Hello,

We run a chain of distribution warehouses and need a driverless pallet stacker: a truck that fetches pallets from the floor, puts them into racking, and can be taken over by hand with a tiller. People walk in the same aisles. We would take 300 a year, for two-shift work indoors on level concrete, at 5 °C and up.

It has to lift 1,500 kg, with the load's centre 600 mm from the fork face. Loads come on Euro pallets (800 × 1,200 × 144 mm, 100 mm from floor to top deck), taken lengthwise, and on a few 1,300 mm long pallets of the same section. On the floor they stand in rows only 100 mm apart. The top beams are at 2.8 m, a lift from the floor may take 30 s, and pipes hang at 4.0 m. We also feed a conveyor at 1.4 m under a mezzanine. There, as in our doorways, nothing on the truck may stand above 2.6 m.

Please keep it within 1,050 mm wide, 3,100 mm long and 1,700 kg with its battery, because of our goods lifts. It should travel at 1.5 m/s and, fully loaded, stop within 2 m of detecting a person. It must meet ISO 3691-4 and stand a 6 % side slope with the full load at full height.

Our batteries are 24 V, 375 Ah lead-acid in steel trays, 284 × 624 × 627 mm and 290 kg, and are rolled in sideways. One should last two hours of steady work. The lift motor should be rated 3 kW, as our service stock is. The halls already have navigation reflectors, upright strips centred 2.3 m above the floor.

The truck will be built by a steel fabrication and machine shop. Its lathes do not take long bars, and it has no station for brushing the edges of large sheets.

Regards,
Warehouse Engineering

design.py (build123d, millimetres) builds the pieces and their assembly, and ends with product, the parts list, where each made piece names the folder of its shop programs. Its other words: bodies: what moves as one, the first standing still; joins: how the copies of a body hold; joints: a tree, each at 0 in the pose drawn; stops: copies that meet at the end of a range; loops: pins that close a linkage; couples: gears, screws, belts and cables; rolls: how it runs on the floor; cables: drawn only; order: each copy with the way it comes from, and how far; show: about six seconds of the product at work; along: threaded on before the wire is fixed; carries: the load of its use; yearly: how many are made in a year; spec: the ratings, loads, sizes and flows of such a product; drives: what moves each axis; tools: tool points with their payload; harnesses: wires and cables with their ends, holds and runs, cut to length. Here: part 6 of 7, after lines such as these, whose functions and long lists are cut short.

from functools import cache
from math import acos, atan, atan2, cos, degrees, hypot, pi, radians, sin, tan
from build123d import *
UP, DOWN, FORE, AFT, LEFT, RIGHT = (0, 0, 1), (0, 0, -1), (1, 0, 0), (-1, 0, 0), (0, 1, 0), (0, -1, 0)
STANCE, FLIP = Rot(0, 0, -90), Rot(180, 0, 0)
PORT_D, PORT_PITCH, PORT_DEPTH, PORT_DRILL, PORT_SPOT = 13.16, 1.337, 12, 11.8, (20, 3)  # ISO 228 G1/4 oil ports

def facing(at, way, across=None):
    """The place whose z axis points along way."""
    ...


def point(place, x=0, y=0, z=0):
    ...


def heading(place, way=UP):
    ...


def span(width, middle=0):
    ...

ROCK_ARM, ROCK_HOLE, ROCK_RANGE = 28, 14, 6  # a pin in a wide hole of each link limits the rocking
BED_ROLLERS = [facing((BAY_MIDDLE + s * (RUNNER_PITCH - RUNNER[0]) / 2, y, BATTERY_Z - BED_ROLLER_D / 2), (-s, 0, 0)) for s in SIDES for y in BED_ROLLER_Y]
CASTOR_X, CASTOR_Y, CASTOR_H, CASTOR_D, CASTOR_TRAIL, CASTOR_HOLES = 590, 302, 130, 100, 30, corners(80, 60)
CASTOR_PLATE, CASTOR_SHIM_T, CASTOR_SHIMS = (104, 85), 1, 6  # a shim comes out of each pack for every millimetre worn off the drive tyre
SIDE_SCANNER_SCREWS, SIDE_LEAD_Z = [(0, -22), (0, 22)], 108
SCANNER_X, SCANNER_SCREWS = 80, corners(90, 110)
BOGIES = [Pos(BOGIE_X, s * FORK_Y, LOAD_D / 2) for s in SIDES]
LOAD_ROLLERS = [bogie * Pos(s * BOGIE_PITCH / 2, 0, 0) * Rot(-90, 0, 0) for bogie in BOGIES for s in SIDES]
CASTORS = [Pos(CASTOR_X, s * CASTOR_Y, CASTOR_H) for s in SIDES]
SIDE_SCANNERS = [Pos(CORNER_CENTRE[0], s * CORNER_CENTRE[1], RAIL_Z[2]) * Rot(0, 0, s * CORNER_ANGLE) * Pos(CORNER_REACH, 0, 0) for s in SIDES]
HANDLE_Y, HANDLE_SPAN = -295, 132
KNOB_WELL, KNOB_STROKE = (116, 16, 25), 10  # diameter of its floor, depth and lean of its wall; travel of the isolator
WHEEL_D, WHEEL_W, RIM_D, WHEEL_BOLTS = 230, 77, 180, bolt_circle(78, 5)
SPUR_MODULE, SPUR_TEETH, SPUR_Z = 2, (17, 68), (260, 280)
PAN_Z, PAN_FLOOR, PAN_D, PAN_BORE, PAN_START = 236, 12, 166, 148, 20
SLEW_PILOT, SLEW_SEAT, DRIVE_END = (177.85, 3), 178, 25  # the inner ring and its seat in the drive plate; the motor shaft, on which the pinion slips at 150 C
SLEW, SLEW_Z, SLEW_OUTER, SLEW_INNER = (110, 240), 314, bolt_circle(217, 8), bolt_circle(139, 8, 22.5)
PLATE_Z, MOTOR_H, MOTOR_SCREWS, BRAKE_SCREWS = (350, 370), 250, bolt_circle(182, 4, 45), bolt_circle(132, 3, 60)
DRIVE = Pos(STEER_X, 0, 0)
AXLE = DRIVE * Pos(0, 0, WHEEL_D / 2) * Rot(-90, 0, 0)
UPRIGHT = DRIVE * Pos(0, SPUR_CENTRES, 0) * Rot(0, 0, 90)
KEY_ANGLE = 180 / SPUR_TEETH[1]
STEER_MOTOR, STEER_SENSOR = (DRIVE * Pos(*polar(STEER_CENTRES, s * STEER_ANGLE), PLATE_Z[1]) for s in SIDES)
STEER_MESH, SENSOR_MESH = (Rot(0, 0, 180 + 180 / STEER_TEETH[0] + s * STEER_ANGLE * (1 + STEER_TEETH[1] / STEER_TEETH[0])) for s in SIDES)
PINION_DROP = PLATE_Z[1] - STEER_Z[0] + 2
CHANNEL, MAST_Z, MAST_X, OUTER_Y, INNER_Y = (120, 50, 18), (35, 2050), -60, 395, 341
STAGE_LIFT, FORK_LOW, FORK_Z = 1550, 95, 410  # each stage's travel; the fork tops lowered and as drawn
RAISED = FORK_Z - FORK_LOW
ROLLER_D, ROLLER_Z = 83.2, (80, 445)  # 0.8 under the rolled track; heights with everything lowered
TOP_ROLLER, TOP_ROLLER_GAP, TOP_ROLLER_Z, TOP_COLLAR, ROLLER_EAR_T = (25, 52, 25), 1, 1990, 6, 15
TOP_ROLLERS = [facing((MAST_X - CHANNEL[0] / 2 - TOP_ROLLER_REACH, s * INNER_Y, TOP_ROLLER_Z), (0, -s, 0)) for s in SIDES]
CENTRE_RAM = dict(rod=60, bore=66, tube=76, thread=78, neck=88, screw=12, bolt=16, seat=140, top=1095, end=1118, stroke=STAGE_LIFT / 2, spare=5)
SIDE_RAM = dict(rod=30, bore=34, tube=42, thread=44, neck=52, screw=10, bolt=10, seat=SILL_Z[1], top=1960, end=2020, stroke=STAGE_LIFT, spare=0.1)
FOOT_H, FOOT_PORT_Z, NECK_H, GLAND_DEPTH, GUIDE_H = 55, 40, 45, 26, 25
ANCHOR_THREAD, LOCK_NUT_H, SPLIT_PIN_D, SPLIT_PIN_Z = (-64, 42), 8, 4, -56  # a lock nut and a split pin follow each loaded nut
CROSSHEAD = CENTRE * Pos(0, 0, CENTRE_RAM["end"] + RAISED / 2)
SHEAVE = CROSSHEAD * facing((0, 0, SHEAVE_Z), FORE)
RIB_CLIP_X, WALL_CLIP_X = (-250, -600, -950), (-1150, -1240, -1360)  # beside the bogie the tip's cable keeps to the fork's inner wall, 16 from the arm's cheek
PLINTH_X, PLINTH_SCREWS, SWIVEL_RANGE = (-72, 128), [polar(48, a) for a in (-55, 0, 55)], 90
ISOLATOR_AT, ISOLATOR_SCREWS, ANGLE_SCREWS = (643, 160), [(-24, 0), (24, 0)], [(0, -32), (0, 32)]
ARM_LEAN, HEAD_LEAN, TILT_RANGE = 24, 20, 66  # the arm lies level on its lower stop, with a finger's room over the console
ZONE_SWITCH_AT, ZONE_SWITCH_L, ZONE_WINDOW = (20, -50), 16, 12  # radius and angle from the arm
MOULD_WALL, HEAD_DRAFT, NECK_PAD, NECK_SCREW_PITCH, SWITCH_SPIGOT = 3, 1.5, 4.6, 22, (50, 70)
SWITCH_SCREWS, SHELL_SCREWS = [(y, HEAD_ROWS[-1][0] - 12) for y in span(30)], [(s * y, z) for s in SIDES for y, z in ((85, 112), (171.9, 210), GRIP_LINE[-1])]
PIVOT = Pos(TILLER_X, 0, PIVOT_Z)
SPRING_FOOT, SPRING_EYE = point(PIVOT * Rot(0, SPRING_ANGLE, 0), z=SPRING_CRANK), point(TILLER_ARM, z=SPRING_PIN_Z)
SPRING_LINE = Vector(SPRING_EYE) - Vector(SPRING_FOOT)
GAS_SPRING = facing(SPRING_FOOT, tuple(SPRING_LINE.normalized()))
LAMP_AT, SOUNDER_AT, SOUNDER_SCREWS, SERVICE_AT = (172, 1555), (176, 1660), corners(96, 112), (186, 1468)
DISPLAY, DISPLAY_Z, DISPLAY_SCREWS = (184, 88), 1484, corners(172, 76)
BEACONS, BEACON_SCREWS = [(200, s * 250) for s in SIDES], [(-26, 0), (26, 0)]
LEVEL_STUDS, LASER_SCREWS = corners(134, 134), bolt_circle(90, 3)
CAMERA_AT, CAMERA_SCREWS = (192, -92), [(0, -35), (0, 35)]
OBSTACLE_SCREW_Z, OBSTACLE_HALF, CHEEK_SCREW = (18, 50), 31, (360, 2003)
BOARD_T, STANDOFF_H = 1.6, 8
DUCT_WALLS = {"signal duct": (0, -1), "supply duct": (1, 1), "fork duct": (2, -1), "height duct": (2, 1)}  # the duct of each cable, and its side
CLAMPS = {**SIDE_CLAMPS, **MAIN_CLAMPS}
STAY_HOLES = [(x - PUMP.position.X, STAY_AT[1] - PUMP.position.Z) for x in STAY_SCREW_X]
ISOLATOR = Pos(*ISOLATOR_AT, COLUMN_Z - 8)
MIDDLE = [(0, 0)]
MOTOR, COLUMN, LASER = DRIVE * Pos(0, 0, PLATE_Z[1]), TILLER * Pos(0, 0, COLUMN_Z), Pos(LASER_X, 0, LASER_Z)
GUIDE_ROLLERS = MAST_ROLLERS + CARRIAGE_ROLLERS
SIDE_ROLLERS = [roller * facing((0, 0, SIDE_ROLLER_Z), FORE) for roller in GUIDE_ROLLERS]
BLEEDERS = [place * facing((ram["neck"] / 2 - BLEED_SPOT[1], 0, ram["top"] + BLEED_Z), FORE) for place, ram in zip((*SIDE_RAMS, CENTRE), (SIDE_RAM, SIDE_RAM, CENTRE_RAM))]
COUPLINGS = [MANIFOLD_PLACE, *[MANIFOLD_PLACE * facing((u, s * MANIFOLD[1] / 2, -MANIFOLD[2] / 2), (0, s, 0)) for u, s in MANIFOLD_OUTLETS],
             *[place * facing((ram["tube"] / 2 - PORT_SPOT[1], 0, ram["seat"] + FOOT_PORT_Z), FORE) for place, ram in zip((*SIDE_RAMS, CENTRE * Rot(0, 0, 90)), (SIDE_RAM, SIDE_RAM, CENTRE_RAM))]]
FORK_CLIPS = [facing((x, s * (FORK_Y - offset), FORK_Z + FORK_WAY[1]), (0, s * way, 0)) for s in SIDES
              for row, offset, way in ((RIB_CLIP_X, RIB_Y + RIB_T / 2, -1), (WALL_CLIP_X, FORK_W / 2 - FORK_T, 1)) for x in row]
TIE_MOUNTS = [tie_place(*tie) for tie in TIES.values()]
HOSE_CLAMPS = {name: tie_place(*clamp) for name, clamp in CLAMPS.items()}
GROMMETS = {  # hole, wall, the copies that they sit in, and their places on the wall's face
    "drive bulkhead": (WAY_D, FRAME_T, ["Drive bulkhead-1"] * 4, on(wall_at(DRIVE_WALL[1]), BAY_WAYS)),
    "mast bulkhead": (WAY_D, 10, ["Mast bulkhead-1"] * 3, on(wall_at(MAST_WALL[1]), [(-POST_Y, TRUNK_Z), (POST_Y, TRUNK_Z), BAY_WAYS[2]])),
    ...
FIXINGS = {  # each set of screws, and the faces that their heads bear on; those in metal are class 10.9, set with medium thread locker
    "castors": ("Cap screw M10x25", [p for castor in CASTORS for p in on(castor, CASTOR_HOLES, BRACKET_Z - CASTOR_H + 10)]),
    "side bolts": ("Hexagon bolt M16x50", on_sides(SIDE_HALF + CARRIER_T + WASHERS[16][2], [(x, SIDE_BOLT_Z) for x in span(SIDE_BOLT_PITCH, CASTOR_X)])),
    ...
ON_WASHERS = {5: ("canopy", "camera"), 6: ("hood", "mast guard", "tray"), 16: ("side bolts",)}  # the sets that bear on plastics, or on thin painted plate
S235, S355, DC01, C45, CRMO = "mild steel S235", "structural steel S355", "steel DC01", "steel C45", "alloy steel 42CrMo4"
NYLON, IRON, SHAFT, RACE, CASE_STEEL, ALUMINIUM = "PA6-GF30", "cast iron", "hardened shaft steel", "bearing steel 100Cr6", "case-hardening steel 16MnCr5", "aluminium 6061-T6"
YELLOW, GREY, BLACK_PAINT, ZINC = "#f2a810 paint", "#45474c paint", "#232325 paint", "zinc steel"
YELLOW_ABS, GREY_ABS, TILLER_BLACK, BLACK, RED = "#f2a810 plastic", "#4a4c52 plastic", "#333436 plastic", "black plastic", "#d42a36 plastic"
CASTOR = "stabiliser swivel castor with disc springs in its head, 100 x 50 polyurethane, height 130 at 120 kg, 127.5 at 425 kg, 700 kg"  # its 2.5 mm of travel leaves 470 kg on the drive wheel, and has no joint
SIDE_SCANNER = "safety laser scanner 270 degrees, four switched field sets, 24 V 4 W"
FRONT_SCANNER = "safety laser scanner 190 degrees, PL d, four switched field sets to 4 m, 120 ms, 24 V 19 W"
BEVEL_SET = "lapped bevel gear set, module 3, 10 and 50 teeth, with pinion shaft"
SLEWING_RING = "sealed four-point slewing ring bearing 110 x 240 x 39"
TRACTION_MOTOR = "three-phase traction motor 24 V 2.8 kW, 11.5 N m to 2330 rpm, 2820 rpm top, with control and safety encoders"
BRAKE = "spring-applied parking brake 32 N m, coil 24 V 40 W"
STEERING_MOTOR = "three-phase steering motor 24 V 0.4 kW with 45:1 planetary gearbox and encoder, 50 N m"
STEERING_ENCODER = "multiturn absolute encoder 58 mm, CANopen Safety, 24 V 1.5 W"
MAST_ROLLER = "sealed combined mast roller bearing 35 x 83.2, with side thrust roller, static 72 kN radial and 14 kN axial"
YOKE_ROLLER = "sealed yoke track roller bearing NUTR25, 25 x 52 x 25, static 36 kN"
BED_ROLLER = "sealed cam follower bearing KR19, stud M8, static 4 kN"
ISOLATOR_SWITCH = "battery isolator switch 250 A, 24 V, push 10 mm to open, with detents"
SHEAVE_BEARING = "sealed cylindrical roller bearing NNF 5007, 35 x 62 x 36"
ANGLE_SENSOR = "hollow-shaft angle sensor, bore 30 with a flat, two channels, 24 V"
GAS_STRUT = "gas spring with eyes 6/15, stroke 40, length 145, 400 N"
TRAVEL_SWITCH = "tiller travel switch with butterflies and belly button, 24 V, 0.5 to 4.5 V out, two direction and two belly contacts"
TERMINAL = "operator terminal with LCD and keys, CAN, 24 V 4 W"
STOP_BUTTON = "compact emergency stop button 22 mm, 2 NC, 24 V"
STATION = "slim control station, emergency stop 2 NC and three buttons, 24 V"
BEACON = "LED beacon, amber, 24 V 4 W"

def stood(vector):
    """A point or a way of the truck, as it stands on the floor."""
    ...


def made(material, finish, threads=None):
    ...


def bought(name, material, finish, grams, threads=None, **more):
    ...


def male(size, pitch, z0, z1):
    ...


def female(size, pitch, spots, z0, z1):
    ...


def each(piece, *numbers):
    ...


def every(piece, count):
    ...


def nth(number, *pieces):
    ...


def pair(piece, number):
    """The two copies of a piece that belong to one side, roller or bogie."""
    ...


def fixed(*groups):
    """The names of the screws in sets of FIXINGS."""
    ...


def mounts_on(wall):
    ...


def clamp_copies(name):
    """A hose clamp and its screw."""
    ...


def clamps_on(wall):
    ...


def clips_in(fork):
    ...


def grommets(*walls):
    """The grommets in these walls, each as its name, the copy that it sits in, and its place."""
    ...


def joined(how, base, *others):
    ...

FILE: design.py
def put(copies, way=None, travel=None, *further):
    """The way that copies come from; further moves lead on to the outside."""
    step = {"put": [copies] if isinstance(copies, str) else copies}
    if further:
        return {**step, "path": [stood(move) for move in (Vector(way) * travel, *further)]}
    return {**step, "from": stood(way), "travel": travel} if way else step


def screw_in(group, part=slice(None), *further):
    """One step for each direction that the screws of a set come from."""
    screw, places = FIXINGS[group]
    ways = {}
    for name, place in list(zip(fixed(group), places))[part]:
        ways.setdefault(heading(place), []).append(name)
    return [put(names, way, float(screw.split("x")[-1]) + 12, *further) for way, names in ways.items()]


def group(name, *steps):
    return {"group": name, "steps": list(steps)}


SCREW_NORMS = {"Cap": "ISO4762", "Button": "ISO7380", "Hexagon": "ISO4017", "Tapping": "TAPPING"}
BRIGHT_SCREWS = [f"Button screw {size}" for size in ("M5x8", "M5x14", "M6x12", "M8x30")]
PANEL_THREAD = male(22, 1.5, 0, -14)
FITTINGS = every("Oil coupling", 4) + every("Burst valve", 3)  # on the manifold, and in the foot of each cylinder
BOTH = ((1, RIGHT, LEFT), (2, LEFT, RIGHT))  # the number of a side's copies, its outward and its inward direction
PIECES = {
    "Drive bulkhead": made(S355, GREY),
    "Mast bulkhead": made(S355, GREY),
    "Support arm": made(S355, GREY),
    "Arm cheek": made(S355, GREY),
    "Bogie stop pin": {"bought": "ISO2338 8x20"},
    "Arm nose": made(S355, GREY),
    "Right frame": made(S355, GREY),
    "Left frame": made(S355, GREY),
    "Skirt": made(S235, GREY),
    "Base plate": made(S355, GREY),
    "Drive web": made(S355, GREY),
    "Drive shelf": made(S355, GREY),
    "Battery floor": made(S355, GREY),
    "Battery runner": made(S235, GREY),
    "Bed roller stud": bought(BED_ROLLER, RACE, "steel", 16, male(8, 1.25, 0, -20)),
    "Bed roller": bought(BED_ROLLER, RACE, "steel", 13),
    "Battery guide": made(S235, GREY),
    "Battery keeper": made(S235, GREY),
    "Battery stop": made(S355, ZINC),
    "Lid bearer": made(S235, GREY),
    "Lid keeper": made(S235, GREY),
    "Cable duct": made(S235, GREY),
    "Hose guide": made(S235, GREY),
    "Hose fence": made(S235, GREY),
    "Cable guide": made(S235, GREY),
    "Hood bracket": made(S235, GREY),
    "Door stop": made(S355, GREY),
    "Battery door": made(DC01, YELLOW),
    "Door tongue": made(DC01, YELLOW),
    "Latch head": bought("compression latch, slotted head", "zinc", BLACK, 25, male(8, 1.25, 0, -14)),
    "Latch tongue": bought("compression latch tongue, M8", "steel", ZINC, 60, female(8, 1.25, MIDDLE, 0, -6)),
    "Bogie link": made(S355, "blackened steel"),
    "Bogie pin": made(CRMO, ZINC),
    "Bogie circlip": bought("circlip DIN 471, shaft 20", "spring steel", "blackened steel", 1.5),
    "Roller axle": made(CRMO, "steel"),
    "Axle pin": bought("spring pin ISO 8752 4 x 40", "spring steel", "blackened steel", 2.5),
    "Load roller": bought("pallet truck roller 85 x 76, polyurethane on steel, seats 47 x 14, 800 kg", "polyurethane on steel", "#2c2c2e plastic", 1150),
    "Roller bearing outer": bought("ball bearing 6204-2RS, 20 x 47 x 14", RACE, "ground steel", 72),
    "Roller bearing inner": bought("ball bearing 6204-2RS, 20 x 47 x 14", RACE, "ground steel", 34),
    "Roller shim": bought("support washer DIN 988 20 x 28 x 3", "steel", "steel", 7),
    "Roller spacer": made(S235, "steel"),
    "Castor bracket": made(S235, GREY),
    "Castor shim": made("steel DC01", ZINC),
    "Weld nut": bought("hexagon weld nut DIN 929 M16", S235, GREY, 29, female(16, 2, MIDDLE, 0, 13)),
    "Castor plate": bought(CASTOR, "steel", ZINC, 850, female(10, 1.5, CASTOR_HOLES, 0, -10)),
    "Castor fork": bought(CASTOR, "steel", ZINC, 900),
    "Castor wheel": bought(CASTOR, "polyurethane on cast iron", "#2c2c2e plastic", 1300),
    "Rail carrier": made(S235, GREY),
    "Side rail": made(S235, GREY),
    "Middle rail": made(S235, GREY),
    "Rail band": made(S235, GREY),
    "Rail end": made(S235, GREY),
    "Scanner plate": made(S235, GREY),
    "Side scanner": bought(SIDE_SCANNER, "aluminium", "#2f7fc4 paint", 190, female(5, 0.8, SIDE_SCANNER_SCREWS, 0, -10)),
    "Side scanner window": bought(SIDE_SCANNER, "PC", BLACK, 60),
    "Guard band": made(S235, GREY),
    "Guard bumper": made(S235, GREY),
    "Guard back": made(S235, GREY),
    "Guard roof": made(S235, GREY),
    "Guard sleeve": made(S235, GREY),
    "Front scanner": bought(FRONT_SCANNER, "aluminium", "#e8d52a paint", 2800, female(6, 1, SCANNER_SCREWS, 0, -12)),
    "Front scanner window": bought(FRONT_SCANNER, "PC", BLACK, 500),
    "Hood": made("ABS", YELLOW_ABS),
    "Battery lid": made("ABS", YELLOW_ABS),
    "Lid handle": bought("bow handle 132, M6 inserts", "PA6", BLACK, 70, female(6, 1, [(x, 0) for x in span(HANDLE_SPAN)], 0, 12)),
    "Console": made("ABS", GREY_ABS),
    "Bevel housing": made(IRON, GREY),
    "Spur housing": made(IRON, GREY),
    "Cover gasket": made("rubber NBR", "black rubber"),
    "Gear cover": made(S235, ZINC),
    "Wheel shaft": made(CRMO, "steel"),
    "Wheel rim": made(IRON, GREY),
    "Drive tyre": bought("cast polyurethane tread 230 x 77, 92 Shore A, 1300 kg", "polyurethane", "#2c2c2e plastic", 1550),
    "Wheel seal": bought("rotary shaft seal 50 x 72 x 8, type AS, nbr", "rubber", "black rubber", 37),
    "Wheel bearing outer": bought("single-row tapered roller bearing 30207", RACE, "ground steel", 106),
    "Wheel bearing inner": bought("single-row tapered roller bearing 30207", RACE, "ground steel", 214),
    "Crown shim": bought("shim ring DIN 988 35 x 45, selected", "steel", "steel", 2.5),
    "Pinion shim": bought("shim ring DIN 988 25 x 35, selected", "steel", "steel", 2),
    "Crown wheel": bought(BEVEL_SET, CASE_STEEL, "steel", 1900),
    "Crown key": bought("parallel key DIN 6885 A 10 x 8 x 56", C45, "steel", 34),
    "Crown nut": bought("self-locking shaft nut M30 x 1.5", "steel", "blackened steel", 45, female(30, 1.5, MIDDLE, 0, 7)),
    "Bevel pinion": bought(BEVEL_SET, CASE_STEEL, "steel", 480, male(20, 1, SPUR_Z[1] - 2 - WHEEL_D / 2, SPUR_Z[1] + 10 - WHEEL_D / 2)),
    "Pinion bearing outer": bought("single-row tapered roller bearing 30205", RACE, "ground steel", 52),
    "Pinion bearing inner": bought("single-row tapered roller bearing 30205", RACE, "ground steel", 100),
    "Spur gear": made(CRMO, "steel"),
    "Spur key": bought("parallel key DIN 6885 A 8 x 7 x 25", C45, "steel", 10),
    "Pinion nut": bought("self-locking shaft nut M20 x 1", "steel", "blackened steel", 20, female(20, 1, MIDDLE, 0, 6)),
    "Motor pinion": made(CRMO, "steel"),
    "Cross pin": bought("spring pin ISO 8752 8 x 40", "spring steel", "blackened steel", 9),
    "Motor seal": bought("rotary shaft seal 40 x 62 x 7, type AS, nbr", "rubber", "black rubber", 26),
    "Housing dowel": {"bought": "ISO2338 8x24"},
    "Steering gear": made(C45, "steel"),
    "Breather": bought("gearbox breather and filler plug M10, with sealing ring", "brass", "brass", 16, male(10, 1.5, 0, -10)),
    "Slewing outer ring": bought(SLEWING_RING, RACE, "steel", 4800),
    "Slewing inner ring": bought(SLEWING_RING, RACE, "steel", 3600, female(8, 1.25, SLEW_INNER, PLATE_Z[0] + SLEW_PILOT[1] - SLEW_Z, 4)),
    "Drive plate": made(S355, GREY),
    "Traction motor": bought(TRACTION_MOTOR, "aluminium", "aluminium", 16000, female(6, 1, BRAKE_SCREWS, MOTOR_H, MOTOR_H - 16)),
    "Traction rotor": bought(TRACTION_MOTOR, "steel", "steel", 8000),
    "Brake": bought(BRAKE, "steel", ZINC, 3800),
    "Brake disc": bought(BRAKE, "steel", BLACK, 415),
    "Shaft key": bought("parallel key DIN 6885 A 6 x 6 x 25", C45, "steel", 7),
    "Steering motor": bought(STEERING_MOTOR, "aluminium", BLACK_PAINT, 5500),
    "Steering shaft": bought(STEERING_MOTOR, "steel", "steel", 300, female(8, 1.25, MIDDLE, 1 - PINION_DROP, 20 - PINION_DROP)),
    "Steering pinion": made(CRMO, "steel"),
    "Pinion washer": bought("shaft end washer 8.4 x 30 x 4", "steel", ZINC, 20),
    "Steering encoder": bought(STEERING_ENCODER, "aluminium", "aluminium", 330),
    "Encoder shaft": bought(STEERING_ENCODER, "steel", "steel", 45),
    "Encoder pinion": made("acetal (POM)", "white plastic"),
    "Encoder pin": bought("spring pin ISO 8752 3 x 28", "spring steel", "blackened steel", 1),
    "Outer rail": made(S355, YELLOW),
    "Top bridge": made(S235, YELLOW),
    "Mast sill": made(S355, YELLOW),
    "Mast block": made(S355, YELLOW),
    "Side steady": made(S235, YELLOW),
    "Roller ear": made(S355, YELLOW),
    "Top stub": made(S355, "steel"),
    "Top roller": bought(YOKE_ROLLER, RACE, "steel", 180),
    "Top roller race": bought(YOKE_ROLLER, RACE, "steel", 100),
    "Top circlip": bought("circlip DIN 471, shaft 25", "spring steel", "blackened steel", 2),
    "Inner rail": made(S355, GREY),
    "Inner bridge": made(S355, GREY),
    "Ram lug": made(S355, GREY),
    "Ram seat": made(S355, GREY),
    "Loop screen": made(S235, GREY),
    "Clamp pad": made(S235, GREY),
    "Seat gusset": made(S355, GREY),
    "Lift stop": made(S355, ZINC),
    "Ram steady": made(S355, GREY),
    "Roller stub": made(S355, "steel"),
    "Guide roller": bought(MAST_ROLLER, RACE, "steel", 680),
    "Guide roller race": bought(MAST_ROLLER, RACE, "steel", 410),
    "Side roller": bought(MAST_ROLLER, RACE, "steel", 30),
    "Mast shim": bought("pack of shim rings DIN 988 35 x 45, selected", "steel", "steel", 7),
    "Circlip": bought("circlip DIN 471, shaft 35", "spring steel", "blackened steel", 4, flexible=True),
    "Centre foot": made(S355, GREY),
    "Centre barrel": made(S355, GREY),
    "Barrel lug": made(S355, GREY),
    "Centre neck": made(S355, GREY, female(CENTRE_RAM["thread"], 1.5, MIDDLE, -5, -28)),
    "Centre gland": made(IRON, "blackened steel", male(CENTRE_RAM["thread"], 1.5, -4, -GLAND_DEPTH)),
    "Centre rod seal": bought("hydraulic rod seal 60 x 67 x 6, nbr u-cup, 250 bar", "rubber NBR", "black rubber", 4),
    "Centre wiper": bought("wiper seal 60 x 66 x 4, nbr", "rubber NBR", "black rubber", 3),
    "Centre O-ring": {"bought": "ORING 75x2"},
    "Centre plunger": made(SHAFT, "chrome"),
    "Centre guide": made(IRON, "steel"),
    "Side foot": made(S355, GREY),
    "Side barrel": made(S355, GREY),
    "Side neck": made(S355, GREY, female(SIDE_RAM["thread"], 1.5, MIDDLE, -5, -28)),
    "Side gland": made(IRON, "blackened steel", male(SIDE_RAM["thread"], 1.5, -4, -GLAND_DEPTH)),
    "Side rod seal": bought("hydraulic rod seal 30 x 37 x 6, nbr u-cup, 250 bar", "rubber NBR", "black rubber", 2),
    "Side wiper": bought("wiper seal 30 x 36 x 4, nbr", "rubber NBR", "black rubber", 1.5),
    "Side O-ring": {"bought": "ORING 41x2"},
    "Side plunger": made(SHAFT, "chrome"),
    "Side guide": made(IRON, "steel"),
    "Manifold": made("aluminium 7075-T6", "aluminium"),
    "Oil coupling": bought("straight male stud coupling 10L, G1/4 with soft seal, 315 bar", S235, ZINC, 25, male(PORT_D, PORT_PITCH, 0, -10)),
    "Burst valve": bought("hose burst valve in a male stud coupling 10L, G1/4 with soft seal, 315 bar", S235, ZINC, 30, male(PORT_D, PORT_PITCH, 0, -10)),
    "Bonded seal": bought("bonded seal M10, 10.7 x 16 x 1.5, nitrile, 400 bar", "steel", ZINC, 1),
    "Bleeder seal": bought("bonded seal M6, 6.7 x 11 x 1, nitrile, 400 bar", "steel", ZINC, 0.5),
    "Crosshead base": made(S355, GREY),
    "Crosshead cheek": made(S355, GREY),
    "Chain wheel": made(CRMO, "blackened steel"),
    "Chain bearing outer": bought(SHEAVE_BEARING, RACE, "ground steel", 280),
    "Chain bearing inner": bought(SHEAVE_BEARING, RACE, "ground steel", 200),
    "Sheave washer": bought("support washer DIN 988 35 x 45 x 2.5", "steel", "steel", 12),
    "Chain wheel pin": made(CRMO, ZINC),
    "Chain keeper": bought("spring pin ISO 8752 8 x 60", "spring steel", "blackened steel", 14),
    "Chain anchor": made(CRMO, "blackened steel", male(16, 2, *ANCHOR_THREAD)),
    "Chain pin": bought("hardened anchor pin for leaf chain LH1244, 8 mm, with head and circlip groove", CRMO, "ground steel", 20),
    "Chain circlip": bought("circlip DIN 471, shaft 8", "spring steel", "blackened steel", 0.2, flexible=True),
    "Anchor nut": {"bought": "ISO4032 M16"},
    "Anchor lock nut": {"bought": "ISO4035 M16"},
    "Split pin": bought("split pin ISO 1234 4 x 25", "steel", ZINC, 3, set=True),
    "Fork back": made(S355, YELLOW),
    "Fork": made(S355, YELLOW),
    "Fork rib": made(S355, YELLOW),
    "Fork shoe": made(S235, YELLOW),
    "Fork gusset": made(S355, BLACK_PAINT),
    "Carriage cheek": made(S355, YELLOW),
    "Chain lug": made(S355, YELLOW),
    "Wire lug": made(S235, YELLOW),
    "Spacer cover": made(DC01, BLACK_PAINT),
    "Sensor bracket": made(DC01, BLACK_PAINT),
    "Light sensor": bought("photoelectric sensor M18, 24 V 0.6 W, background suppression", "brass", "nickel", 60, male(18, 1, 0, -42)),
    "Sensor nut": bought("thin nut M18 x 1", "brass", "nickel", 8, female(18, 1, MIDDLE, 0, 4)),
    "Fork hub": bought("sensor distribution box, three M8 ports, 24 V", "PA6", BLACK, 120),
    "Height encoder": bought("draw-wire encoder 3.5 m, two channels, CANopen Safety, 24 V 1.5 W", "aluminium", "aluminium", 900),
    "Pallet": bought("Euro pallet EN 13698-1", "pine", "pine", 22000, prop=True),
    "Carton": bought("pallet carton 1200 x 800", "card", "white paint", 12000, prop=True),
    "Column bracket": made(S355, GREY),
    "Tiller column": made(ALUMINIUM, "aluminium"),
    "Tiller bearing outer": bought("ball bearing 6007-2RS, 35 x 62 x 14", RACE, "ground steel", 100),
    "Tiller bearing inner": bought("ball bearing 6007-2RS, 35 x 62 x 14", RACE, "ground steel", 55),
    "Tiller spindle": made(C45, ZINC),
    "Angle sensor": bought(ANGLE_SENSOR, "PBT", BLACK, 70),
    "Angle sensor rotor": bought(ANGLE_SENSOR, "PBT", BLACK, 15),
    "Tiller plinth": made(NYLON, GREY_ABS),
    "Tiller yoke": made(S355, BLACK_PAINT),
    "Yoke cheek": made(S355, BLACK_PAINT),
    "Tilt stop pin": bought("heavy coiled spring pin ISO 8748 8 x 65", "spring steel", "blackened steel", 18),
    "Tiller pin": made(CRMO, "steel"),
    "Tiller shroud": made(NYLON, TILLER_BLACK),
    "Shroud spacer": made(S235, ZINC),
    "Tiller ear": made(S355, BLACK_PAINT),
    "Zone switch": bought("inductive proximity sensor M8 x 1, 16 long, 2.5 mm, NPN NO, 24 V", "brass", "nickel", 6, male(8, 1, 0, ZONE_SWITCH_L)),
    "Switch nut": {"bought": "ISO4035 M8x1"},
    "Tiller tube": made(S235, "#333436 paint"),
    "Gas spring tube": bought(GAS_STRUT, "steel", BLACK_PAINT, 45),
    "Gas spring rod": bought(GAS_STRUT, "steel", "chrome", 23),
    "Spring pin": bought("heavy coiled spring pin ISO 8748 6 x 60", "spring steel", "blackened steel", 9),
    "Spring spacer": bought("spacer sleeve 6.2 x 9 x 21.5, nylon", "PA6", BLACK, 1),
    "Lower shell": made(NYLON, TILLER_BLACK),
    "Upper shell": made(NYLON, TILLER_BLACK),
    "Keypad cover": made("PA12", TILLER_BLACK),
    "Key mat": bought("silicone keypad, three keys", "silicone", "grey rubber", 9),
    "Tiller board": made("FR4", "green"),
    "Drive switch": bought(TRAVEL_SWITCH, "PA6", TILLER_BLACK, 220, [{"male": False, "d": 5, "pitch": 0.8, "from": (x, y, z), "to": (x / 2, y, z)} for x in span(SWITCH_SPIGOT[0]) for y, z in SWITCH_SCREWS]),
    "Butterfly": bought(TRAVEL_SWITCH, "PA6", "#1f8a5f plastic", 35),
    "Belly button": bought(TRAVEL_SWITCH, "PA6", RED, 60),
    "Frame post": made(S235, GREY),
    "Nut bar": made(S235, GREY),
    "Guard strip": made(S235, GREY),
    "Mast guard": made("PC", "clear"),
    "Box body": made(DC01, GREY),
    "Box side": made(S235, GREY),
    "Roof rib": made(DC01, BLACK_PAINT),
    "Box cover": made(DC01, YELLOW),
    "Fascia": made(DC01, GREY),
    "Display": bought(TERMINAL, "PC", "#77798c plastic", 420, female(4, 0.7, DISPLAY_SCREWS, 0, 8)),
    "Display glass": bought(TERMINAL, "glass", "#c9c2ae plastic", 25),
    "Key switch": bought("key switch 22 mm, off, manual and automatic, three contacts, 24 V", "PA6", BLACK, 45, PANEL_THREAD),
    "Yellow button": bought("push button 22 mm, yellow, 1 NO, 24 V", "PA6", "#e8c020 plastic", 25, PANEL_THREAD),
    "Blue button": bought("push button 22 mm, blue, 1 NO, 24 V", "PA6", "#6a6fe0 plastic", 25, PANEL_THREAD),
    "Green button": bought("push button 22 mm, green, 1 NO, 24 V", "PA6", "#58a85a plastic", 25, PANEL_THREAD),
    "Stop button": bought(STOP_BUTTON, "PA6", "#e8a820 plastic", 45, PANEL_THREAD),
    "Stop head": bought(STOP_BUTTON, "PA6", RED, 14),
    "Reset button": bought("push button 22 mm, black, 1 NO, 24 V", "PA6", BLACK, 25, PANEL_THREAD),
    "Side lamp": bought("LED indicator lamp 94 mm, amber, 24 V 3 W", "PC", "#ffc22e plastic", 110, PANEL_THREAD),
    "Panel nut": bought("panel nut M22 x 1.5", "PA6", "grey plastic", 3, female(22, 1.5, MIDDLE, 0, 5)),
    "Sounder": bought("warning sounder 24 V 4 W, 95 dB", "ABS", BLACK, 230, female(5, 0.8, SOUNDER_SCREWS, 0, -8)),
    "Aerial": bought("WLAN rod aerial, M12 bulkhead", "ABS", BLACK, 45, male(12, 1, 0, -14)),
    "Aerial nut": bought("thin nut M12 x 1", "brass", "nickel", 4, female(12, 1, MIDDLE, 0, 4)),
    "Button station": bought(STATION, "PA6", GREY_ABS, 180),
    "Station collar": bought(STATION, "PA6", "#e8c020 plastic", 8),
    "Station stop": bought(STATION, "PA6", RED, 14),
    "Station blue cap": bought(STATION, "PA6", "#2a4a8a plastic", 3),
    "Station yellow cap": bought(STATION, "PA6", "#e8c020 plastic", 3),
    "Station white cap": bought(STATION, "PA6", "white plastic", 3),
    "Head bracket": made(S235, BLACK_PAINT),
    "Tray flange": made(S235, BLACK_PAINT),
    "Sensor tray": made("ABS", TILLER_BLACK),
    "Laser post": made(S235, BLACK_PAINT),
    "Post collar": made(S235, BLACK_PAINT),
    "Collar knob": bought("clamping knob 22 with steel stud M8 x 25", "PA6", BLACK, 25, male(8, 1.25, 0, 25)),
    "Canopy leg": made(S235, BLACK_PAINT),
    "Canopy plate": made(S235, BLACK_PAINT),
    "Canopy": made("acrylic", "#5fae7e plastic"),
    "Laser platform": made(S235, BLACK_PAINT),
    "Scanner cheek": made(S235, BLACK_PAINT),
    "Laser plate": made(S235, ZINC),
    "Levelling stud": {"bought": "ROD M6x90"},
    "Levelling nut": {"bought": "ISO4032 M6"},
    "Navigation laser": bought("navigation laser scanner for reflectors, 24 V 12 W, Ethernet", "aluminium", "#66676c paint", 1600, female(6, 1, LASER_SCREWS, 0, 12)),
    "Obstacle scanner": bought("obstacle laser scanner, 24 V 4 W", "aluminium", "#333436 paint", 650, [dict(male=False, d=5, pitch=0.8, to=(0, 21, z), **{"from": (0, 31, z)}) for z in OBSTACLE_SCREW_Z]),
    "Camera": bought("3D camera, 24 V 6 W, Ethernet", "aluminium", "#333436 paint", 700, female(5, 0.8, CAMERA_SCREWS, 0, -12)),
    "Beacon": bought(BEACON, "ABS", BLACK, 120, female(5, 0.8, BEACON_SCREWS, 0, 12)),
    "Beacon lens": bought(BEACON, "PC", "#f58a12 plastic", 60),
    "Battery": bought("lead-acid traction battery 24 V 375 Ah, 12 cells 3 PzS in a steel tray", "steel", GREY, 290000),
    "Battery socket": bought("battery socket 320 A, 24 V, flange with M8 studs", "PA6", BLACK, 380),
    "Battery plug": bought("battery plug 320 A, 24 V", "PA6", BLACK, 300),
    "Isolator": bought(ISOLATOR_SWITCH, "bakelite", BLACK, 460, female(5, 0.8, ISOLATOR_SCREWS, 0, -12)),
    "Isolator stem": bought(ISOLATOR_SWITCH, "aluminium", BLACK, 60, male(8, 1.25, 124, 133)),
    "Isolator knob": bought("palm knob 86, M8, red", "PA6", "#a02436 plastic", 60, female(8, 1.25, MIDDLE, 124, 135)),
    "Cooling plate": made(ALUMINIUM, "aluminium"),
    "Drive controller": bought("combined AC traction and DC pump controller 24 V, 350 A and 270 A peak, CAN", "aluminium", GREY_ABS, 2600),
    "Steering controller": bought("AC steering controller 24 V, 50 A peak, CAN", "aluminium", GREY_ABS, 900),
    "Contactor": bought("main contactor 250 A, coil 24 V 12 W, with mirror contact and a 40 A fused tap", "bakelite", BLACK, 700),
    "Main fuse": bought("two-way fuse holder with 300 A and 20 A strip fuses, 24 V", "bakelite", BLACK, 160),
    "Converter": bought("isolated DC converter 24 V to 24 V, 300 W, cooled through its base", "aluminium", "aluminium", 800),
    "Computer": bought("fanless navigation computer with WLAN, 24 V 25 W", "aluminium", "aluminium", 1800),
    "Safety controller": bought("safety controller, two channels, PL d, with speed monitor and 2 A safe outputs, 24 V 6 W", "PC", "#e8d52a plastic", 700),
    "Distribution board": made("FR4", "green"),
    "Interface board": made("FR4", "green"),
    "Standoff": bought("hexagon standoff M3 x 8, male and female", "brass", "nickel", 2, male(3, 0.5, -STANDOFF_H, -STANDOFF_H - 6) + female(3, 0.5, MIDDLE, 0, -6)),
    "Pump unit": bought("hydraulic power unit 24 V 3 kW, 5 mL gear pump, vented 7 L tank, 180 bar relief, check and regulated lowering valves, pressure sensor", "steel", GREY, 31000, [{"male": False, "d": 8, "pitch": 1.25, "from": (x, 50, z), "to": (x, 36, z)} for x, z in STAY_HOLES]),
    "Pump stay": made(S235, ZINC),
    "Rubber mount": bought("rubber buffer 30 x 20, M8 stud and nut", "rubber", "black rubber", 45, male(8, 1.25, 0, -10) + female(8, 1.25, MIDDLE, 20, 8)),
    "Tie mount": bought("cable tie mount with M4 stud", "PA6", BLACK, 2, male(4, 0.7, 0, -6)),
    "Hose clamp": bought("cushioned steel P-clip DIN 3016, 12 x 15", "steel", ZINC, 12),
    "Main hose clamp": bought("cushioned steel P-clip DIN 3016, 16 x 15", "steel", ZINC, 15),
    "Cable clip": bought("self-adhesive cable clip, 4 to 5", "PA6", BLACK, 2),
    "Grommet 32x8": bought("rubber grommet for a 32 mm hole, 32 x 28, 8 mm panel", "rubber", "black rubber", 3),
    "Grommet 32x10": bought("rubber grommet for a 32 mm hole, 32 x 28, 10 mm panel", "rubber", "black rubber", 4),
    "Grommet 16x8": bought("rubber grommet for a 16 mm hole, 16 x 12, 8 mm panel", "rubber", "black rubber", 2),
    "Grommet 24x8": bought("rubber grommet for a 24 mm hole, 24 x 20, 8 mm panel", "rubber", "black rubber", 2),
    "Cable bush": bought("push-in rubber cable bush for a 16 mm hole, 16 x 12 x 20", "rubber", "black rubber", 3),
    "Grommet 24x4": bought("rubber grommet for a 24 mm hole, 24 x 20, 4 mm panel", "rubber", "black rubber", 2),
    "Grommet 34x3": bought("rubber grommet for a 34 mm hole, 34 x 30, 3 mm panel", "rubber", "black rubber", 2),
    "Washer M5": {"bought": "ISO7089 M5"},
    "Washer M6": {"bought": "ISO7089 M6"},
    "Washer M16": {"bought": "ISO7089 M16"},
    "Clinch nut": {"bought": "CLINCH M5"},
    **{screw: {"bought": f"{SCREW_NORMS[screw.split()[0]]} {screw.split()[-1]}", **({"finish": ZINC} if screw in BRIGHT_SCREWS else {})} for screw, _ in FIXINGS.values()},
}

BODIES = {
    "chassis": ["Drive bulkhead-1"],
    "gearbox": [*nth(1, "Bevel housing", "Spur housing", "Cover gasket", "Gear cover", "Wheel seal", "Motor seal", "Steering gear", "Breather", "Bonded seal", "Slewing outer ring"), *every("Wheel bearing outer", 2),
                *every("Pinion bearing outer", 2), *every("Housing dowel", 2), *fixed("gear cover", "drain plug", "tower", "pan", "outer ring")],
    "drive wheel": [*nth(1, "Wheel shaft", "Wheel rim", "Drive tyre", "Crown shim", "Crown wheel", "Crown nut"), *every("Crown key", 2), *every("Wheel bearing inner", 2), *fixed("wheel")],
    "pinion shaft": [*nth(1, "Bevel pinion", "Pinion shim", "Spur gear", "Spur key", "Pinion nut"), *every("Pinion bearing inner", 2)],
    "rotor": nth(1, "Traction rotor", "Motor pinion", "Cross pin", "Brake disc", "Shaft key"),
    "steering pinion": [*nth(1, "Steering shaft", "Steering pinion", "Pinion washer"), "Shaft key-2", *fixed("steering pinion")],
    "encoder pinion": nth(1, "Encoder shaft", "Encoder pinion", "Encoder pin"),
    "inner mast": [*every("Inner rail", 2), *every("Inner bridge", 3), *every("Ram lug", 2), *every("Side plunger", 2), *every("Side guide", 2), *every("Roller stub", 4), *every("Guide roller race", 4),
                   *every("Mast shim", 4), *every("Seat gusset", 2), *every("Lift stop", 2), "Bleeder seal-3", fixed("bleeders")[2], *clamps_on("inner bridge"), *clamps_on("clamp pad"),
                   *nth(1, "Ram seat", "Ram steady", "Loop screen", "Clamp pad", "Barrel lug", "Centre foot", "Centre barrel", "Centre neck", "Centre gland", "Centre rod seal", "Centre wiper", "Centre O-ring", "Chain anchor", "Chain pin", "Chain circlip"),
                   *each("Anchor nut", 1, 3), *nth(1, "Anchor lock nut", "Split pin"), "Burst valve-3", *mounts_on("inner bridge"), *fixed("side guides", "ram lugs", "centre foot", "carriage stops")],
    "centre ram": [*nth(1, "Centre plunger", "Centre guide", "Crosshead base", "Chain wheel pin", "Chain bearing inner"), *every("Crosshead cheek", 2), *every("Sheave washer", 2), *every("Chain keeper", 2), "Circlip-1", *fixed("centre guide", "crosshead")],
    "chain wheel": nth(1, "Chain wheel", "Chain bearing outer"),
    "carriage": [*nth(1, "Fork back", "Chain lug", "Wire lug", "Spacer cover", "Sensor bracket", "Fork hub", "Pallet", "Carton"), *every("Fork", 2), *every("Fork rib", 4), *every("Fork shoe", 2), *every("Fork gusset", 4),
                 *every("Carriage cheek", 2), *every("Light sensor", 3), *every("Sensor nut", 3), *every("Cable clip", len(FORK_CLIPS)), *nth(2, "Chain anchor", "Chain pin", "Chain circlip", "Anchor lock nut", "Split pin"), *each("Anchor nut", 2, 4),
                 *[name for k in range(5, 9) for name in nth(k, "Roller stub", "Guide roller race", "Mast shim")], *mounts_on("fork back"), *every("Cable bush", 3), *fixed("spacer cover", "Fork hub")],
    **{f"{kind.lower()} roller {k}": [f"{kind} roller-{k}"] for kind, places in (("Guide", GUIDE_ROLLERS), ("Side", SIDE_ROLLERS), ("Top", TOP_ROLLERS), ("Bed", BED_ROLLERS)) for k in range(1, len(places) + 1)},
    "isolator knob": nth(1, "Isolator stem", "Isolator knob"),
    **{f"bogie {k}": [*pair("Bogie link", k), *pair("Roller axle", k), *pair("Roller spacer", k),
                      *[name for n in (2 * k - 1, 2 * k) for name in pair("Roller bearing inner", n) + pair("Roller shim", n) + pair("Axle pin", n)]] for k in (1, 2)},
    **{f"load roller {k}": [f"Load roller-{k}", *pair("Roller bearing outer", k)] for k in range(1, 5)},
    **{f"castor {part} {k}": [f"Castor {part}-{k}"] for part in ("fork", "wheel") for k in (1, 2)},
    "tiller turret": [*nth(1, "Tiller spindle", "Angle sensor rotor", "Tiller yoke", "Tilt stop pin", "Tiller pin", "Tiller shroud", "Spring pin"), *every("Tiller bearing inner", 2),
                      *every("Yoke cheek", 2), *every("Shroud spacer", 2), *pair("Spring spacer", 1), "Circlip-2", *fixed("yoke", "shroud")],
    "tiller": [*nth(1, "Tiller tube", "Upper shell", "Lower shell", "Keypad cover", "Key mat", "Tiller board", "Drive switch", "Belly button", "Zone switch", "Switch nut"), *every("Tiller ear", 2), *every("Butterfly", 2), "Spring pin-2",
               *pair("Spring spacer", 2), *fixed("tiller head", "shells", "drive switch", "keypad", "Tiller board")],
    "gas spring rod": ["Gas spring rod-1"],
    "gas spring tube": ["Gas spring tube-1"],
}

# All welds are MAG fillets. The laser edges of skirt, guard band and corner rails are broken with a hand grinder before painting.
JOINS = [
    *joined("weld", "Drive bulkhead-1", *every("Support arm", 2), *every("Drive web", 2), *every("Drive shelf", 2), *every("Hood bracket", 2), *every("Lid bearer", 2), *nth(1, "Battery floor", "Base plate", "Right frame", "Left frame")),
    *joined("weld", "Mast bulkhead-1", *every("Support arm", 2), *every("Lid bearer", 2), *nth(1, "Battery floor", "Right frame", "Left frame")),
    *[join for wall in ("Mast bulkhead-1", "Drive bulkhead-1") for join in joined("weld", wall, *every("Cable duct", 3))],
    *joined("weld", "Skirt-1", *every("Drive web", 2), *nth(1, "Base plate", "Right frame", "Left frame")),
    *joined("weld", "Battery floor-1", *every("Battery runner", 2), *every("Support arm", 2)),
    *joined("weld", "Right frame-1", *pair("Door stop", 1)), *joined("weld", "Left frame-1", *pair("Door stop", 2)),
    *joined("weld", "Guard band-1", "Guard back-1", "Guard roof-1", "Guard bumper-1"), *joined("weld", "Guard back-1", "Guard bumper-1", *every("Guard sleeve", 2)),
    *joined("weld", "Fork back-1", *every("Fork", 2), *every("Fork rib", 4), *every("Fork gusset", 4), *every("Carriage cheek", 2), "Chain lug-1", "Wire lug-1"),
    *joined("weld", "Mast bulkhead-1", *pair("Battery guide", 1), "Battery keeper-1", "Hose guide-1", "Hose fence-1", "Cable guide-1"), *joined("weld", "Drive bulkhead-1", *pair("Battery guide", 2), "Battery keeper-2"),
    *joined("weld", "Spacer cover-1", "Sensor bracket-1"), *joined("weld", "Ram seat-1", *every("Seat gusset", 2)),
    *joined("weld", "Inner bridge-1", "Ram seat-1", *every("Seat gusset", 2)), *joined("weld", "Inner bridge-2", "Ram steady-1"), *joined("weld", "Inner bridge-3", *every("Ram lug", 2)),
    *joined("weld", "Top bridge-1", *every("Side steady", 2)), *joined("weld", "Loop screen-1", *every("Inner bridge", 2)), *joined("weld", "Clamp pad-1", "Inner bridge-2"),
    *joined("weld", "Centre barrel-1", "Centre foot-1", "Centre neck-1", "Barrel lug-1"),
    *joined("weld", "Crosshead base-1", *every("Crosshead cheek", 2)),
    *joined("weld", "Tiller tube-1", *every("Tiller ear", 2)), *joined("weld", "Tiller yoke-1", *every("Yoke cheek", 2)),
    *joined("weld", "Box body-1", *every("Frame post", 2), *every("Box side", 2)),
    *joined("weld", "Head bracket-1", "Tray flange-1", "Laser post-1", "Scanner cheek-1", *every("Canopy leg", 2)),
    *joined("weld", "Laser post-1", "Canopy plate-1", "Laser platform-1"), *joined("weld", "Canopy plate-1", "Post collar-1", *every("Canopy leg", 2)),
    *[join for k in (1, 2) for join in (
        *joined("weld", f"Support arm-{k}", *pair("Arm cheek", k)), *joined("weld", f"Arm nose-{k}", *pair("Arm cheek", k)), *joined("weld", f"Drive web-{k}", f"Drive shelf-{k}", "Base plate-1"),
        *joined("weld", f"Battery door-{k}", f"Door tongue-{k}"), *joined("weld", f"Rail band-{k}", *nth(k, "Rail carrier", "Rail end")),
        *[seam for plate in nth(k, "Rail carrier", "Rail band", "Rail end") for seam in joined("weld", plate, *pair("Side rail", k), f"Middle rail-{k}")],
        *joined("weld", f"Outer rail-{k}", "Top bridge-1", "Mast sill-1", *pair("Mast block", k)), *joined("weld", f"Inner rail-{k}", *every("Inner bridge", 3), *pair("Roller stub", k)),
        *joined("weld", f"Roller ear-{k}", f"Outer rail-{k}", f"Top stub-{k}"), *joined("snap", f"Top stub-{k}", f"Top circlip-{k}"),
        *joined("weld", f"Side barrel-{k}", f"Side foot-{k}", f"Side neck-{k}"), *joined("weld", f"Carriage cheek-{k}", *pair("Roller stub", k + 2)),
        *joined("weld", f"Fork-{k}", *pair("Fork rib", k), *pair("Fork gusset", k), f"Fork shoe-{k}"), *joined("snap", f"Bogie pin-{k}", f"Bogie circlip-{k}"),
        *joined("glue", f"Fork rib-{k + 1}", *clips_in(k)[:len(RIB_CLIP_X)]), *joined("glue", f"Fork-{k}", *clips_in(k)[len(RIB_CLIP_X):]),
        *joined("weld", f"Frame post-{k}", f"Guard strip-{k}", f"Nut bar-{k}"), *joined("weld", f"Castor bracket-{k}", *pair("Weld nut", k)),
        *joined("snap", f"Chain pin-{k}", f"Chain circlip-{k}"), *joined("rests", f"Fork-{k}", "Pallet-1"), *joined("rests", f"Lid bearer-{k}", "Battery lid-1"),
        *joined("weld", f"Lid bearer-{k}", f"Lid keeper-{k}"), *joined("press", f"Crosshead cheek-{k}", *every("Chain keeper", 2)))],
    *[join for k in range(1, 5) for join in joined("press", f"Load roller-{k}", *pair("Roller bearing outer", k)) + joined("press", f"Arm cheek-{k}", f"Bogie stop pin-{k}") + joined("press", f"Roller axle-{k}", *pair("Axle pin", k))],
    *[join for k in range(1, 9) for join in joined("press", f"Roller stub-{k}", f"Guide roller race-{k}")],
    *joined("snap", "Chain wheel pin-1", "Circlip-1"), *joined("snap", "Tiller spindle-1", "Circlip-2"),
    *joined("press", "Bevel housing-1", *every("Wheel bearing outer", 2), "Wheel seal-1"), *joined("press", "Wheel shaft-1", *every("Wheel bearing inner", 2)),
    *joined("press", "Spur housing-1", *every("Pinion bearing outer", 2)), *joined("press", "Bevel pinion-1", *every("Pinion bearing inner", 2)),
    *joined("glue", "Wheel rim-1", "Drive tyre-1"),  # a wheel maker casts the tread on the primed rim
    *joined("press", "Motor pinion-1", "Traction rotor-1", "Cross pin-1"), *joined("press", "Spur housing-1", *every("Housing dowel", 2)), *joined("press", "Steering gear-1", "Motor seal-1"),
    *joined("press", "Encoder shaft-1", "Encoder pin-1"), *joined("press", "Chain wheel-1", "Chain bearing outer-1"),
    *joined("press", "Tiller column-1", *every("Tiller bearing outer", 2)), *joined("press", "Tiller spindle-1", *every("Tiller bearing inner", 2)),

    *[join for k in (1, 2) for join in joined("press", f"Yoke cheek-{k}", "Tilt stop pin-1", "Spring pin-1")],
    *joined("press", "Tiller tube-1", "Spring pin-2"),
    *joined("press", "Fascia-1", *every("Clinch nut", 6)), *joined("press", "Box cover-1", *every("Clinch nut", 12)[6:]), *joined("press", "Box body-1", *every("Clinch nut", 24)[12:]),
    *[[f"{size} O-ring-{k}", f"{size} gland-{k}", "press"] for size, k in (("Centre", 1), ("Side", 1), ("Side", 2))],  # stretched into their grooves
    *joined("press", "Battery socket-1", "Battery plug-1"),  # held by its contact springs and pulled by hand
    *[[copy, host, "snap"] for copy, host, _ in grommets(*GROMMETS)], *joined("press", "Fork back-1", *every("Cable bush", 3)), *joined("rests", "Pallet-1", "Carton-1"),
]


def hinge(name, base, moves, place, **more):
    return {"name": name, "type": "hinge", "on": base, "moves": moves, "at": point(STANCE * place), "axis": heading(STANCE * place), **more}


def slide(name, base, moves, place, travel):
    return {**hinge(name, base, moves, place), "type": "slide", "range": travel}


JOINTS = [
    hinge("steer", "chassis", "gearbox", DRIVE * Pos(0, 0, SLEW_Z), range=(-90, 90)),
    hinge("traction", "gearbox", "drive wheel", AXLE),
    hinge("pinion shaft", "gearbox", "pinion shaft", UPRIGHT * Pos(0, 0, PAN_Z)),
    hinge("rotor", "gearbox", "rotor", MOTOR),  # it runs in the fixed motor, on the steering axis; its turn is counted from the gearbox
    hinge("steering pinion", "chassis", "steering pinion", STEER_MOTOR),
    hinge("encoder pinion", "chassis", "encoder pinion", STEER_SENSOR),
    slide("mast lift", "chassis", "inner mast", Pos(MAST_X, 0, ROLLER_Z[1]), (0, STAGE_LIFT)),
    slide("free lift", "inner mast", "carriage", Pos(MAST_X, 0, FORK_Z), (-RAISED, STAGE_LIFT - RAISED)),
    slide("centre ram", "inner mast", "centre ram", CROSSHEAD, (-RAISED / 2, (STAGE_LIFT - RAISED) / 2)),
    hinge("chain wheel", "centre ram", "chain wheel", SHEAVE),
    *[hinge(f"{kind} roller {k}", "inner mast" if k < 5 else "carriage", f"{kind} roller {k}", place) for kind, places in (("guide", GUIDE_ROLLERS), ("side", SIDE_ROLLERS)) for k, place in enumerate(places, 1)],
    *[hinge(f"top roller {k}", "chassis", f"top roller {k}", place * Pos(0, 0, TOP_ROLLER[2] / 2)) for k, place in enumerate(TOP_ROLLERS, 1)],
    *[hinge(f"bed roller {k}", "chassis", f"bed roller {k}", place * Pos(0, 0, 6)) for k, place in enumerate(BED_ROLLERS, 1)],
    {**slide("isolator", "chassis", "isolator knob", ISOLATOR, (-KNOB_STROKE, 0)), "holds_by": nth(1, "Isolator", "Isolator stem")},
    *[hinge(f"bogie {k}", "chassis", f"bogie {k}", place * Rot(-90, 0, 0), range=(-ROCK_RANGE, ROCK_RANGE), holds_by="load") for k, place in enumerate(BOGIES, 1)],
    *[hinge(f"load roller {k}", f"bogie {(k + 1) // 2}", f"load roller {k}", place) for k, place in enumerate(LOAD_ROLLERS, 1)],
    *[hinge(f"castor swivel {k}", "chassis", f"castor fork {k}", place) for k, place in enumerate(CASTORS, 1)],
    *[hinge(f"castor wheel {k}", f"castor fork {k}", f"castor wheel {k}", place * facing((-CASTOR_TRAIL, 0, CASTOR_D / 2 - CASTOR_H), LEFT)) for k, place in enumerate(CASTORS, 1)],
    hinge("tiller swivel", "chassis", "tiller turret", COLUMN, range=(-SWIVEL_RANGE, SWIVEL_RANGE)),
    hinge("tiller tilt", "tiller turret", "tiller", PIVOT * Rot(-90, 0, 0), range=(0, TILT_RANGE), holds_by=["Gas spring tube-1", "Gas spring rod-1"]),
    hinge("gas spring swing", "tiller turret", "gas spring rod", facing(SPRING_FOOT, LEFT)),
    slide("gas spring", "gas spring rod", "gas spring tube", GAS_SPRING, (105 - SPRING_LINE.length, 145 - SPRING_LINE.length)),
]


def cylinder_steps(size, k):
    """The plunger goes into the welded barrel, and the gland with its seals closes it."""
    ram, guide_screw = (CENTRE_RAM, screw_in("centre guide")) if size == "Centre" else (SIDE_RAM, screw_in("side guides", slice(k - 1, k)))
    name = lambda piece: f"{size} {piece}-{k}"
    return [group(f"{size} ram {k}", put(name("plunger")), put(name("guide"), DOWN, 30), *guide_screw),
            group(f"{size} sealed gland {k}", put(name("gland")), put([name("rod seal"), name("O-ring")], DOWN, 40), put(name("wiper"), UP, 20)),
            group(f"{size} cylinder {k}", put(name("barrel")), put(name("foot"), DOWN, 20), *[put("Barrel lug-1", UP, 100)] * (size == "Centre"), put(name("neck"), UP, 20), put(f"@{size} ram {k}", UP, ram["stroke"] + 100), put(f"@{size} sealed gland {k}", UP, 250),
                  *fit_bleeder(k) * (size == "Side"))]


def bogie_steps(k, out, inward):
    bearing = lambda number: nth(number, "Roller bearing outer", "Roller bearing inner")
    rollers = [group(f"roller {n}", put(f"Load roller-{n}"), put(bearing(2 * n - 1), RIGHT, 30), put(f"Roller spacer-{n}", LEFT, 70), put(bearing(2 * n), LEFT, 30),
                     put(f"Roller axle-{n}", LEFT, 110), *[put(f"Roller shim-{2 * n - 2 + side}", way, 20) for side, way, _ in BOTH]) for n in (2 * k - 1, 2 * k)]
    return [*rollers, group(f"tandem {k}", put(f"Bogie link-{2 * k - 1}"), *[put(f"@roller {n}", LEFT, 20) for n in (2 * k - 1, 2 * k)], put(f"Bogie link-{2 * k}", LEFT, 20), put(every("Axle pin", 8)[4 * k - 4:4 * k], UP, 60)),
            put(f"@tandem {k}", UP, 120), put(f"Bogie pin-{k}", out, 150), put(f"Bogie circlip-{k}", inward, 15), *[put(f"Bogie stop pin-{2 * k - 2 + side}", way, 40) for side, way, _ in BOTH]]


def corner_steps(k, out, inward):
    """The same bolts hold a castor bracket inside the frame and the side rails outside it."""
    return [group(f"castor {k}", put(f"Castor bracket-{k}"), put(pair("Weld nut", k), inward, 10), *[put(f"Castor shim-{CASTOR_SHIMS * k - n}", DOWN, 10) for n in range(CASTOR_SHIMS)],
                  put(nth(k, "Castor plate", "Castor fork", "Castor wheel"), DOWN, 30), *screw_in("castors", slice(4 * k - 4, 4 * k))),
            group(f"corner scanner {k}", put(nth(k, "Side scanner", "Side scanner window")), put(f"Scanner plate-{k}", UP, 10), *screw_in("side scanners", slice(2 * k - 2, 2 * k))),
            group(f"rails {k}", put(f"Rail carrier-{k}"), put(f"Rail band-{k}", FORE, 20), put(f"Rail end-{k}", inward, 20), *[put(rail, out, 250) for rail in (f"Middle rail-{k}", *pair("Side rail", k))],
                  put(f"@corner scanner {k}", DOWN, 6, Vector(heading(SIDE_SCANNERS[k - 1], FORE)) * 90), *screw_in("scanner plates", slice(4 * k - 4, 4 * k))),
            put(f"@castor {k}", DOWN, 260), put(f"@rails {k}", out, 250), *screw_in("carriers", slice(2 * k - 2, 2 * k)),
            put(pair("Washer M16", k), out, 10), *screw_in("side bolts", slice(2 * k - 2, 2 * k)), *screw_in("side screws", slice(k - 1, k))]


def lay_washers(screw_set):
    places = FIXINGS[screw_set][1]
    owners = {size: [name for name in sets for _ in FIXINGS[name][1]] for size, sets in ON_WASHERS.items() if screw_set in sets}
    return [put([f"Washer M{size}-{k}" for k, name in enumerate(names, 1) if name == screw_set], heading(places[0]), 10) for size, names in owners.items()]


def screwed(copy, way, travel, screw_set, *further):
    return [put(copy, way, travel, *further), *lay_washers(screw_set), *screw_in(screw_set)]


def board_steps(name, first):
    return [put(each("Standoff", *range(first, first + 6)), FORE, 20), *screwed(f"{name}-1", FORE, 40, name)]


def fit_clinch_nuts(first):
    return [put(each("Clinch nut", *range(first + 3 * k - 3, first + 3 * k)), inward, 10) for k, _, inward in BOTH]


def fit_couplings(*numbers):
    return [put(FITTINGS[k - 1], heading(COUPLINGS[k - 1]), 20) for k in numbers]


def fit_grommets(*walls):
    return [put(copy, heading(place), 25) for copy, _, place in grommets(*walls)]


def fit_mounts(wall):
    return [put(copy, heading(TIE_MOUNTS[int(copy.split("-")[1]) - 1]), 15) for copy in mounts_on(wall)]


def fit_clamps(*names):
    """Each is wrapped round its hose, which is already there, and screwed down."""
    return [step for k, name in enumerate(CLAMPS) if name in names for step in (put(clamp_copies(name)[0], heading(HOSE_CLAMPS[name]), 30), *screw_in("hose clamps", slice(k, k + 1)))]


def fit_rollers(*numbers):
    return [put(copies, heading(GUIDE_ROLLERS[k - 1]), 30) for k in numbers for copies in (f"Mast shim-{k}", nth(k, "Guide roller", "Guide roller race", "Side roller"))]


def fit_bleeder(k):
    return [put(f"Bleeder seal-{k}", heading(BLEEDERS[k - 1]), 10), *screw_in("bleeders", slice(k - 1, k))]


ORDER = [
    # The chassis is welded and painted
    put("Drive bulkhead-1"), put(every("Support arm", 2), AFT, 30), put("Mast bulkhead-1", UP, 80), put("Battery floor-1", RIGHT, 800), put(every("Battery runner", 2), RIGHT, 800),
    put([*pair("Battery guide", 1), "Battery keeper-1"], FORE, 20), put([*pair("Battery guide", 2), "Battery keeper-2"], AFT, 20), put(["Hose guide-1", "Hose fence-1", "Cable guide-1"], AFT, 20),
    put(every("Cable duct", 3), UP, 220), put("Base plate-1", FORE, 30), put(every("Drive web", 2), FORE, 450), put(every("Drive shelf", 2), FORE, 450), put("Skirt-1", FORE, 200),
    group("right side", put("Right frame-1"), put(pair("Door stop", 1), LEFT, 20)), put("@right side", RIGHT, 60),
    group("left side", put("Left frame-1"), put(pair("Door stop", 2), RIGHT, 20)), put("@left side", LEFT, 60),
    put(every("Lid bearer", 2), UP, 130), put(every("Lid keeper", 2), UP, 130), put(every("Hood bracket", 2), FORE, 30),
    *[step for k in (1, 2) for step in (put(f"Arm cheek-{2 * k - 1}", RIGHT, 20), put(f"Arm cheek-{2 * k}", LEFT, 20), put(f"Arm nose-{k}", AFT, 30))],
    *fit_grommets("drive bulkhead", "mast bulkhead", "corners", "nose"),
    *[put(nth(k, "Bed roller stud", "Bed roller"), heading(roller), 90, (0, -roller.position.Y, 0), (0, 0, 900)) for k, roller in enumerate(BED_ROLLERS, 1)],
    *[step for side in BOTH for step in bogie_steps(*side) + corner_steps(*side)],
    group("scanner guard", put("Guard band-1"), put("Guard bumper-1", DOWN, 20), put("Guard back-1", AFT, 20), put(every("Guard sleeve", 2), UP, 150), put("Guard roof-1", UP, 20),
          *screwed(nth(1, "Front scanner", "Front scanner window"), DOWN, 260, "front scanner")),
    *screwed("@scanner guard", FORE, 100, "guard"), *screw_in("rail ends"),
    # Electrics on the drive bulkhead
    *[step for name in ("Main fuse", "Converter") for step in screwed(f"{name}-1", FORE, 60, name)],
    *board_steps("Distribution board", 1), *screwed("Battery socket-1", AFT, 70, "battery socket"), *fit_mounts("drive bulkhead"), *fit_mounts("mast bulkhead"), *fit_mounts("cable guide"),
    *[step for wall in DUCT_WALLS for step in fit_mounts(wall)],
    # Drive unit
    group("axle", put("Wheel shaft-1"), put("Wheel seal-1", LEFT, 150), put(nth(1, "Wheel bearing inner"), LEFT, 140)),
    group("upright shaft", put("Bevel pinion-1"), put("Pinion shim-1", UP, 110), put("Pinion bearing inner-1", UP, 110)),
    group("upper gearbox", put("Spur housing-1"), put("Pinion bearing outer-1", DOWN, 30), put("Pinion bearing outer-2", UP, 80), put("@upright shaft", DOWN, 110), put("Pinion bearing inner-2", UP, 80),
          put("Spur key-1", heading(UPRIGHT * Rot(0, 0, KEY_ANGLE), FORE), 10)),
    group("gears", put("Bevel housing-1"), put("Wheel bearing outer-1", RIGHT, 50), put("Wheel bearing outer-2", LEFT, 110), put("@axle", RIGHT, 160), put("Wheel bearing inner-2", LEFT, 110),
          put("Crown shim-1", LEFT, 90), put("Crown key-1", FORE, 12), put("Crown key-2", AFT, 12), *screwed("@upper gearbox", UP, 90, "tower"), put("Spur gear-1", UP, 70), put("Pinion nut-1", UP, 30),
          put("Crown wheel-1", LEFT, 90), put("Crown nut-1", LEFT, 30), put("Cover gasket-1", LEFT, 20), *screwed("Gear cover-1", LEFT, 40, "gear cover"), *screwed("Bonded seal-1", LEFT, 10, "drain plug"),
          put(every("Housing dowel", 2), UP, 30), *screwed("Steering gear-1", UP, 30, "pan"), put(["Motor seal-1", "Breather-1"], UP, 20), *screwed(nth(1, "Slewing outer ring", "Slewing inner ring"), UP, 30, "outer ring")),
    group("steering", put("Drive plate-1"), *fit_mounts("drive plate"), *screwed(nth(1, "Steering motor", "Steering shaft"), UP, 90, "steering motor"), put("Shaft key-2", heading(STEER_MESH, FORE), 10),
          put("Steering pinion-1", DOWN, 50), *screwed("Pinion washer-1", DOWN, 10, "steering pinion"), *screwed(nth(1, "Steering encoder", "Encoder shaft"), UP, 90, "steering encoder"),
          put("Encoder pinion-1", DOWN, 50), put("Encoder pin-1", heading(SENSOR_MESH, FORE), 40)),
    group("motor", put(nth(1, "Traction motor", "Traction rotor")), put("Motor pinion-1", DOWN, 50), put("Cross pin-1", LEFT, 110), put("Shaft key-1", LEFT, 10), *screwed(nth(1, "Brake", "Brake disc"), UP, 40, "brake")),
    group("wheel", put("Wheel rim-1"), put("Drive tyre-1", RIGHT, 90)),
    group("drive unit", put("@gears"), *screwed("@wheel", RIGHT, 230, "wheel"), *screwed("@steering", UP, 80, "inner ring"), *screwed("@motor", UP, 380, "traction motor")),
    *screwed("@drive unit", UP, 60, "drive plate", (60, 0, 0), (0, 0, 900)),
    group("power panel", put("Cooling plate-1"), *[step for name in ("Drive controller", "Steering controller", "Contactor") for step in screwed(f"{name}-1", FORE, 60, name)]),
    *screwed("@power panel", FORE, 2, "cooling plate", (0, 0, 15), (115, 0, 0), (0, -350, 0)),
    put(every("Rubber mount", 3), UP, 20), put("Rubber mount-4", FORE, 20), *screwed("Pump stay-1", FORE, 20, "stay"),
    put("Pump unit-1", FORE, 420), *screw_in("pump", slice(2), (0, 0, 160), (0, -110, 0)), *screw_in("pump", slice(2, 3), (0, 0, 200)), *screw_in("valve block"),
    # Tiller column
    group("column", put("Tiller column-1"), put(nth(1, "Tiller bearing outer", "Tiller bearing inner"), DOWN, 30), put(nth(2, "Tiller bearing outer", "Tiller bearing inner"), UP, 30),
          put("Tiller spindle-1", UP, 190), put("Circlip-2", DOWN, 45), *screwed("Column bracket-1", DOWN, 50, "column"),
          *screwed(nth(1, "Angle sensor", "Angle sensor rotor"), DOWN, 40, "angle sensor"), *screwed(nth(1, "Isolator", "Isolator stem"), DOWN, 150, "isolator")),
    *screwed("@column", UP, 260, "column bracket"),
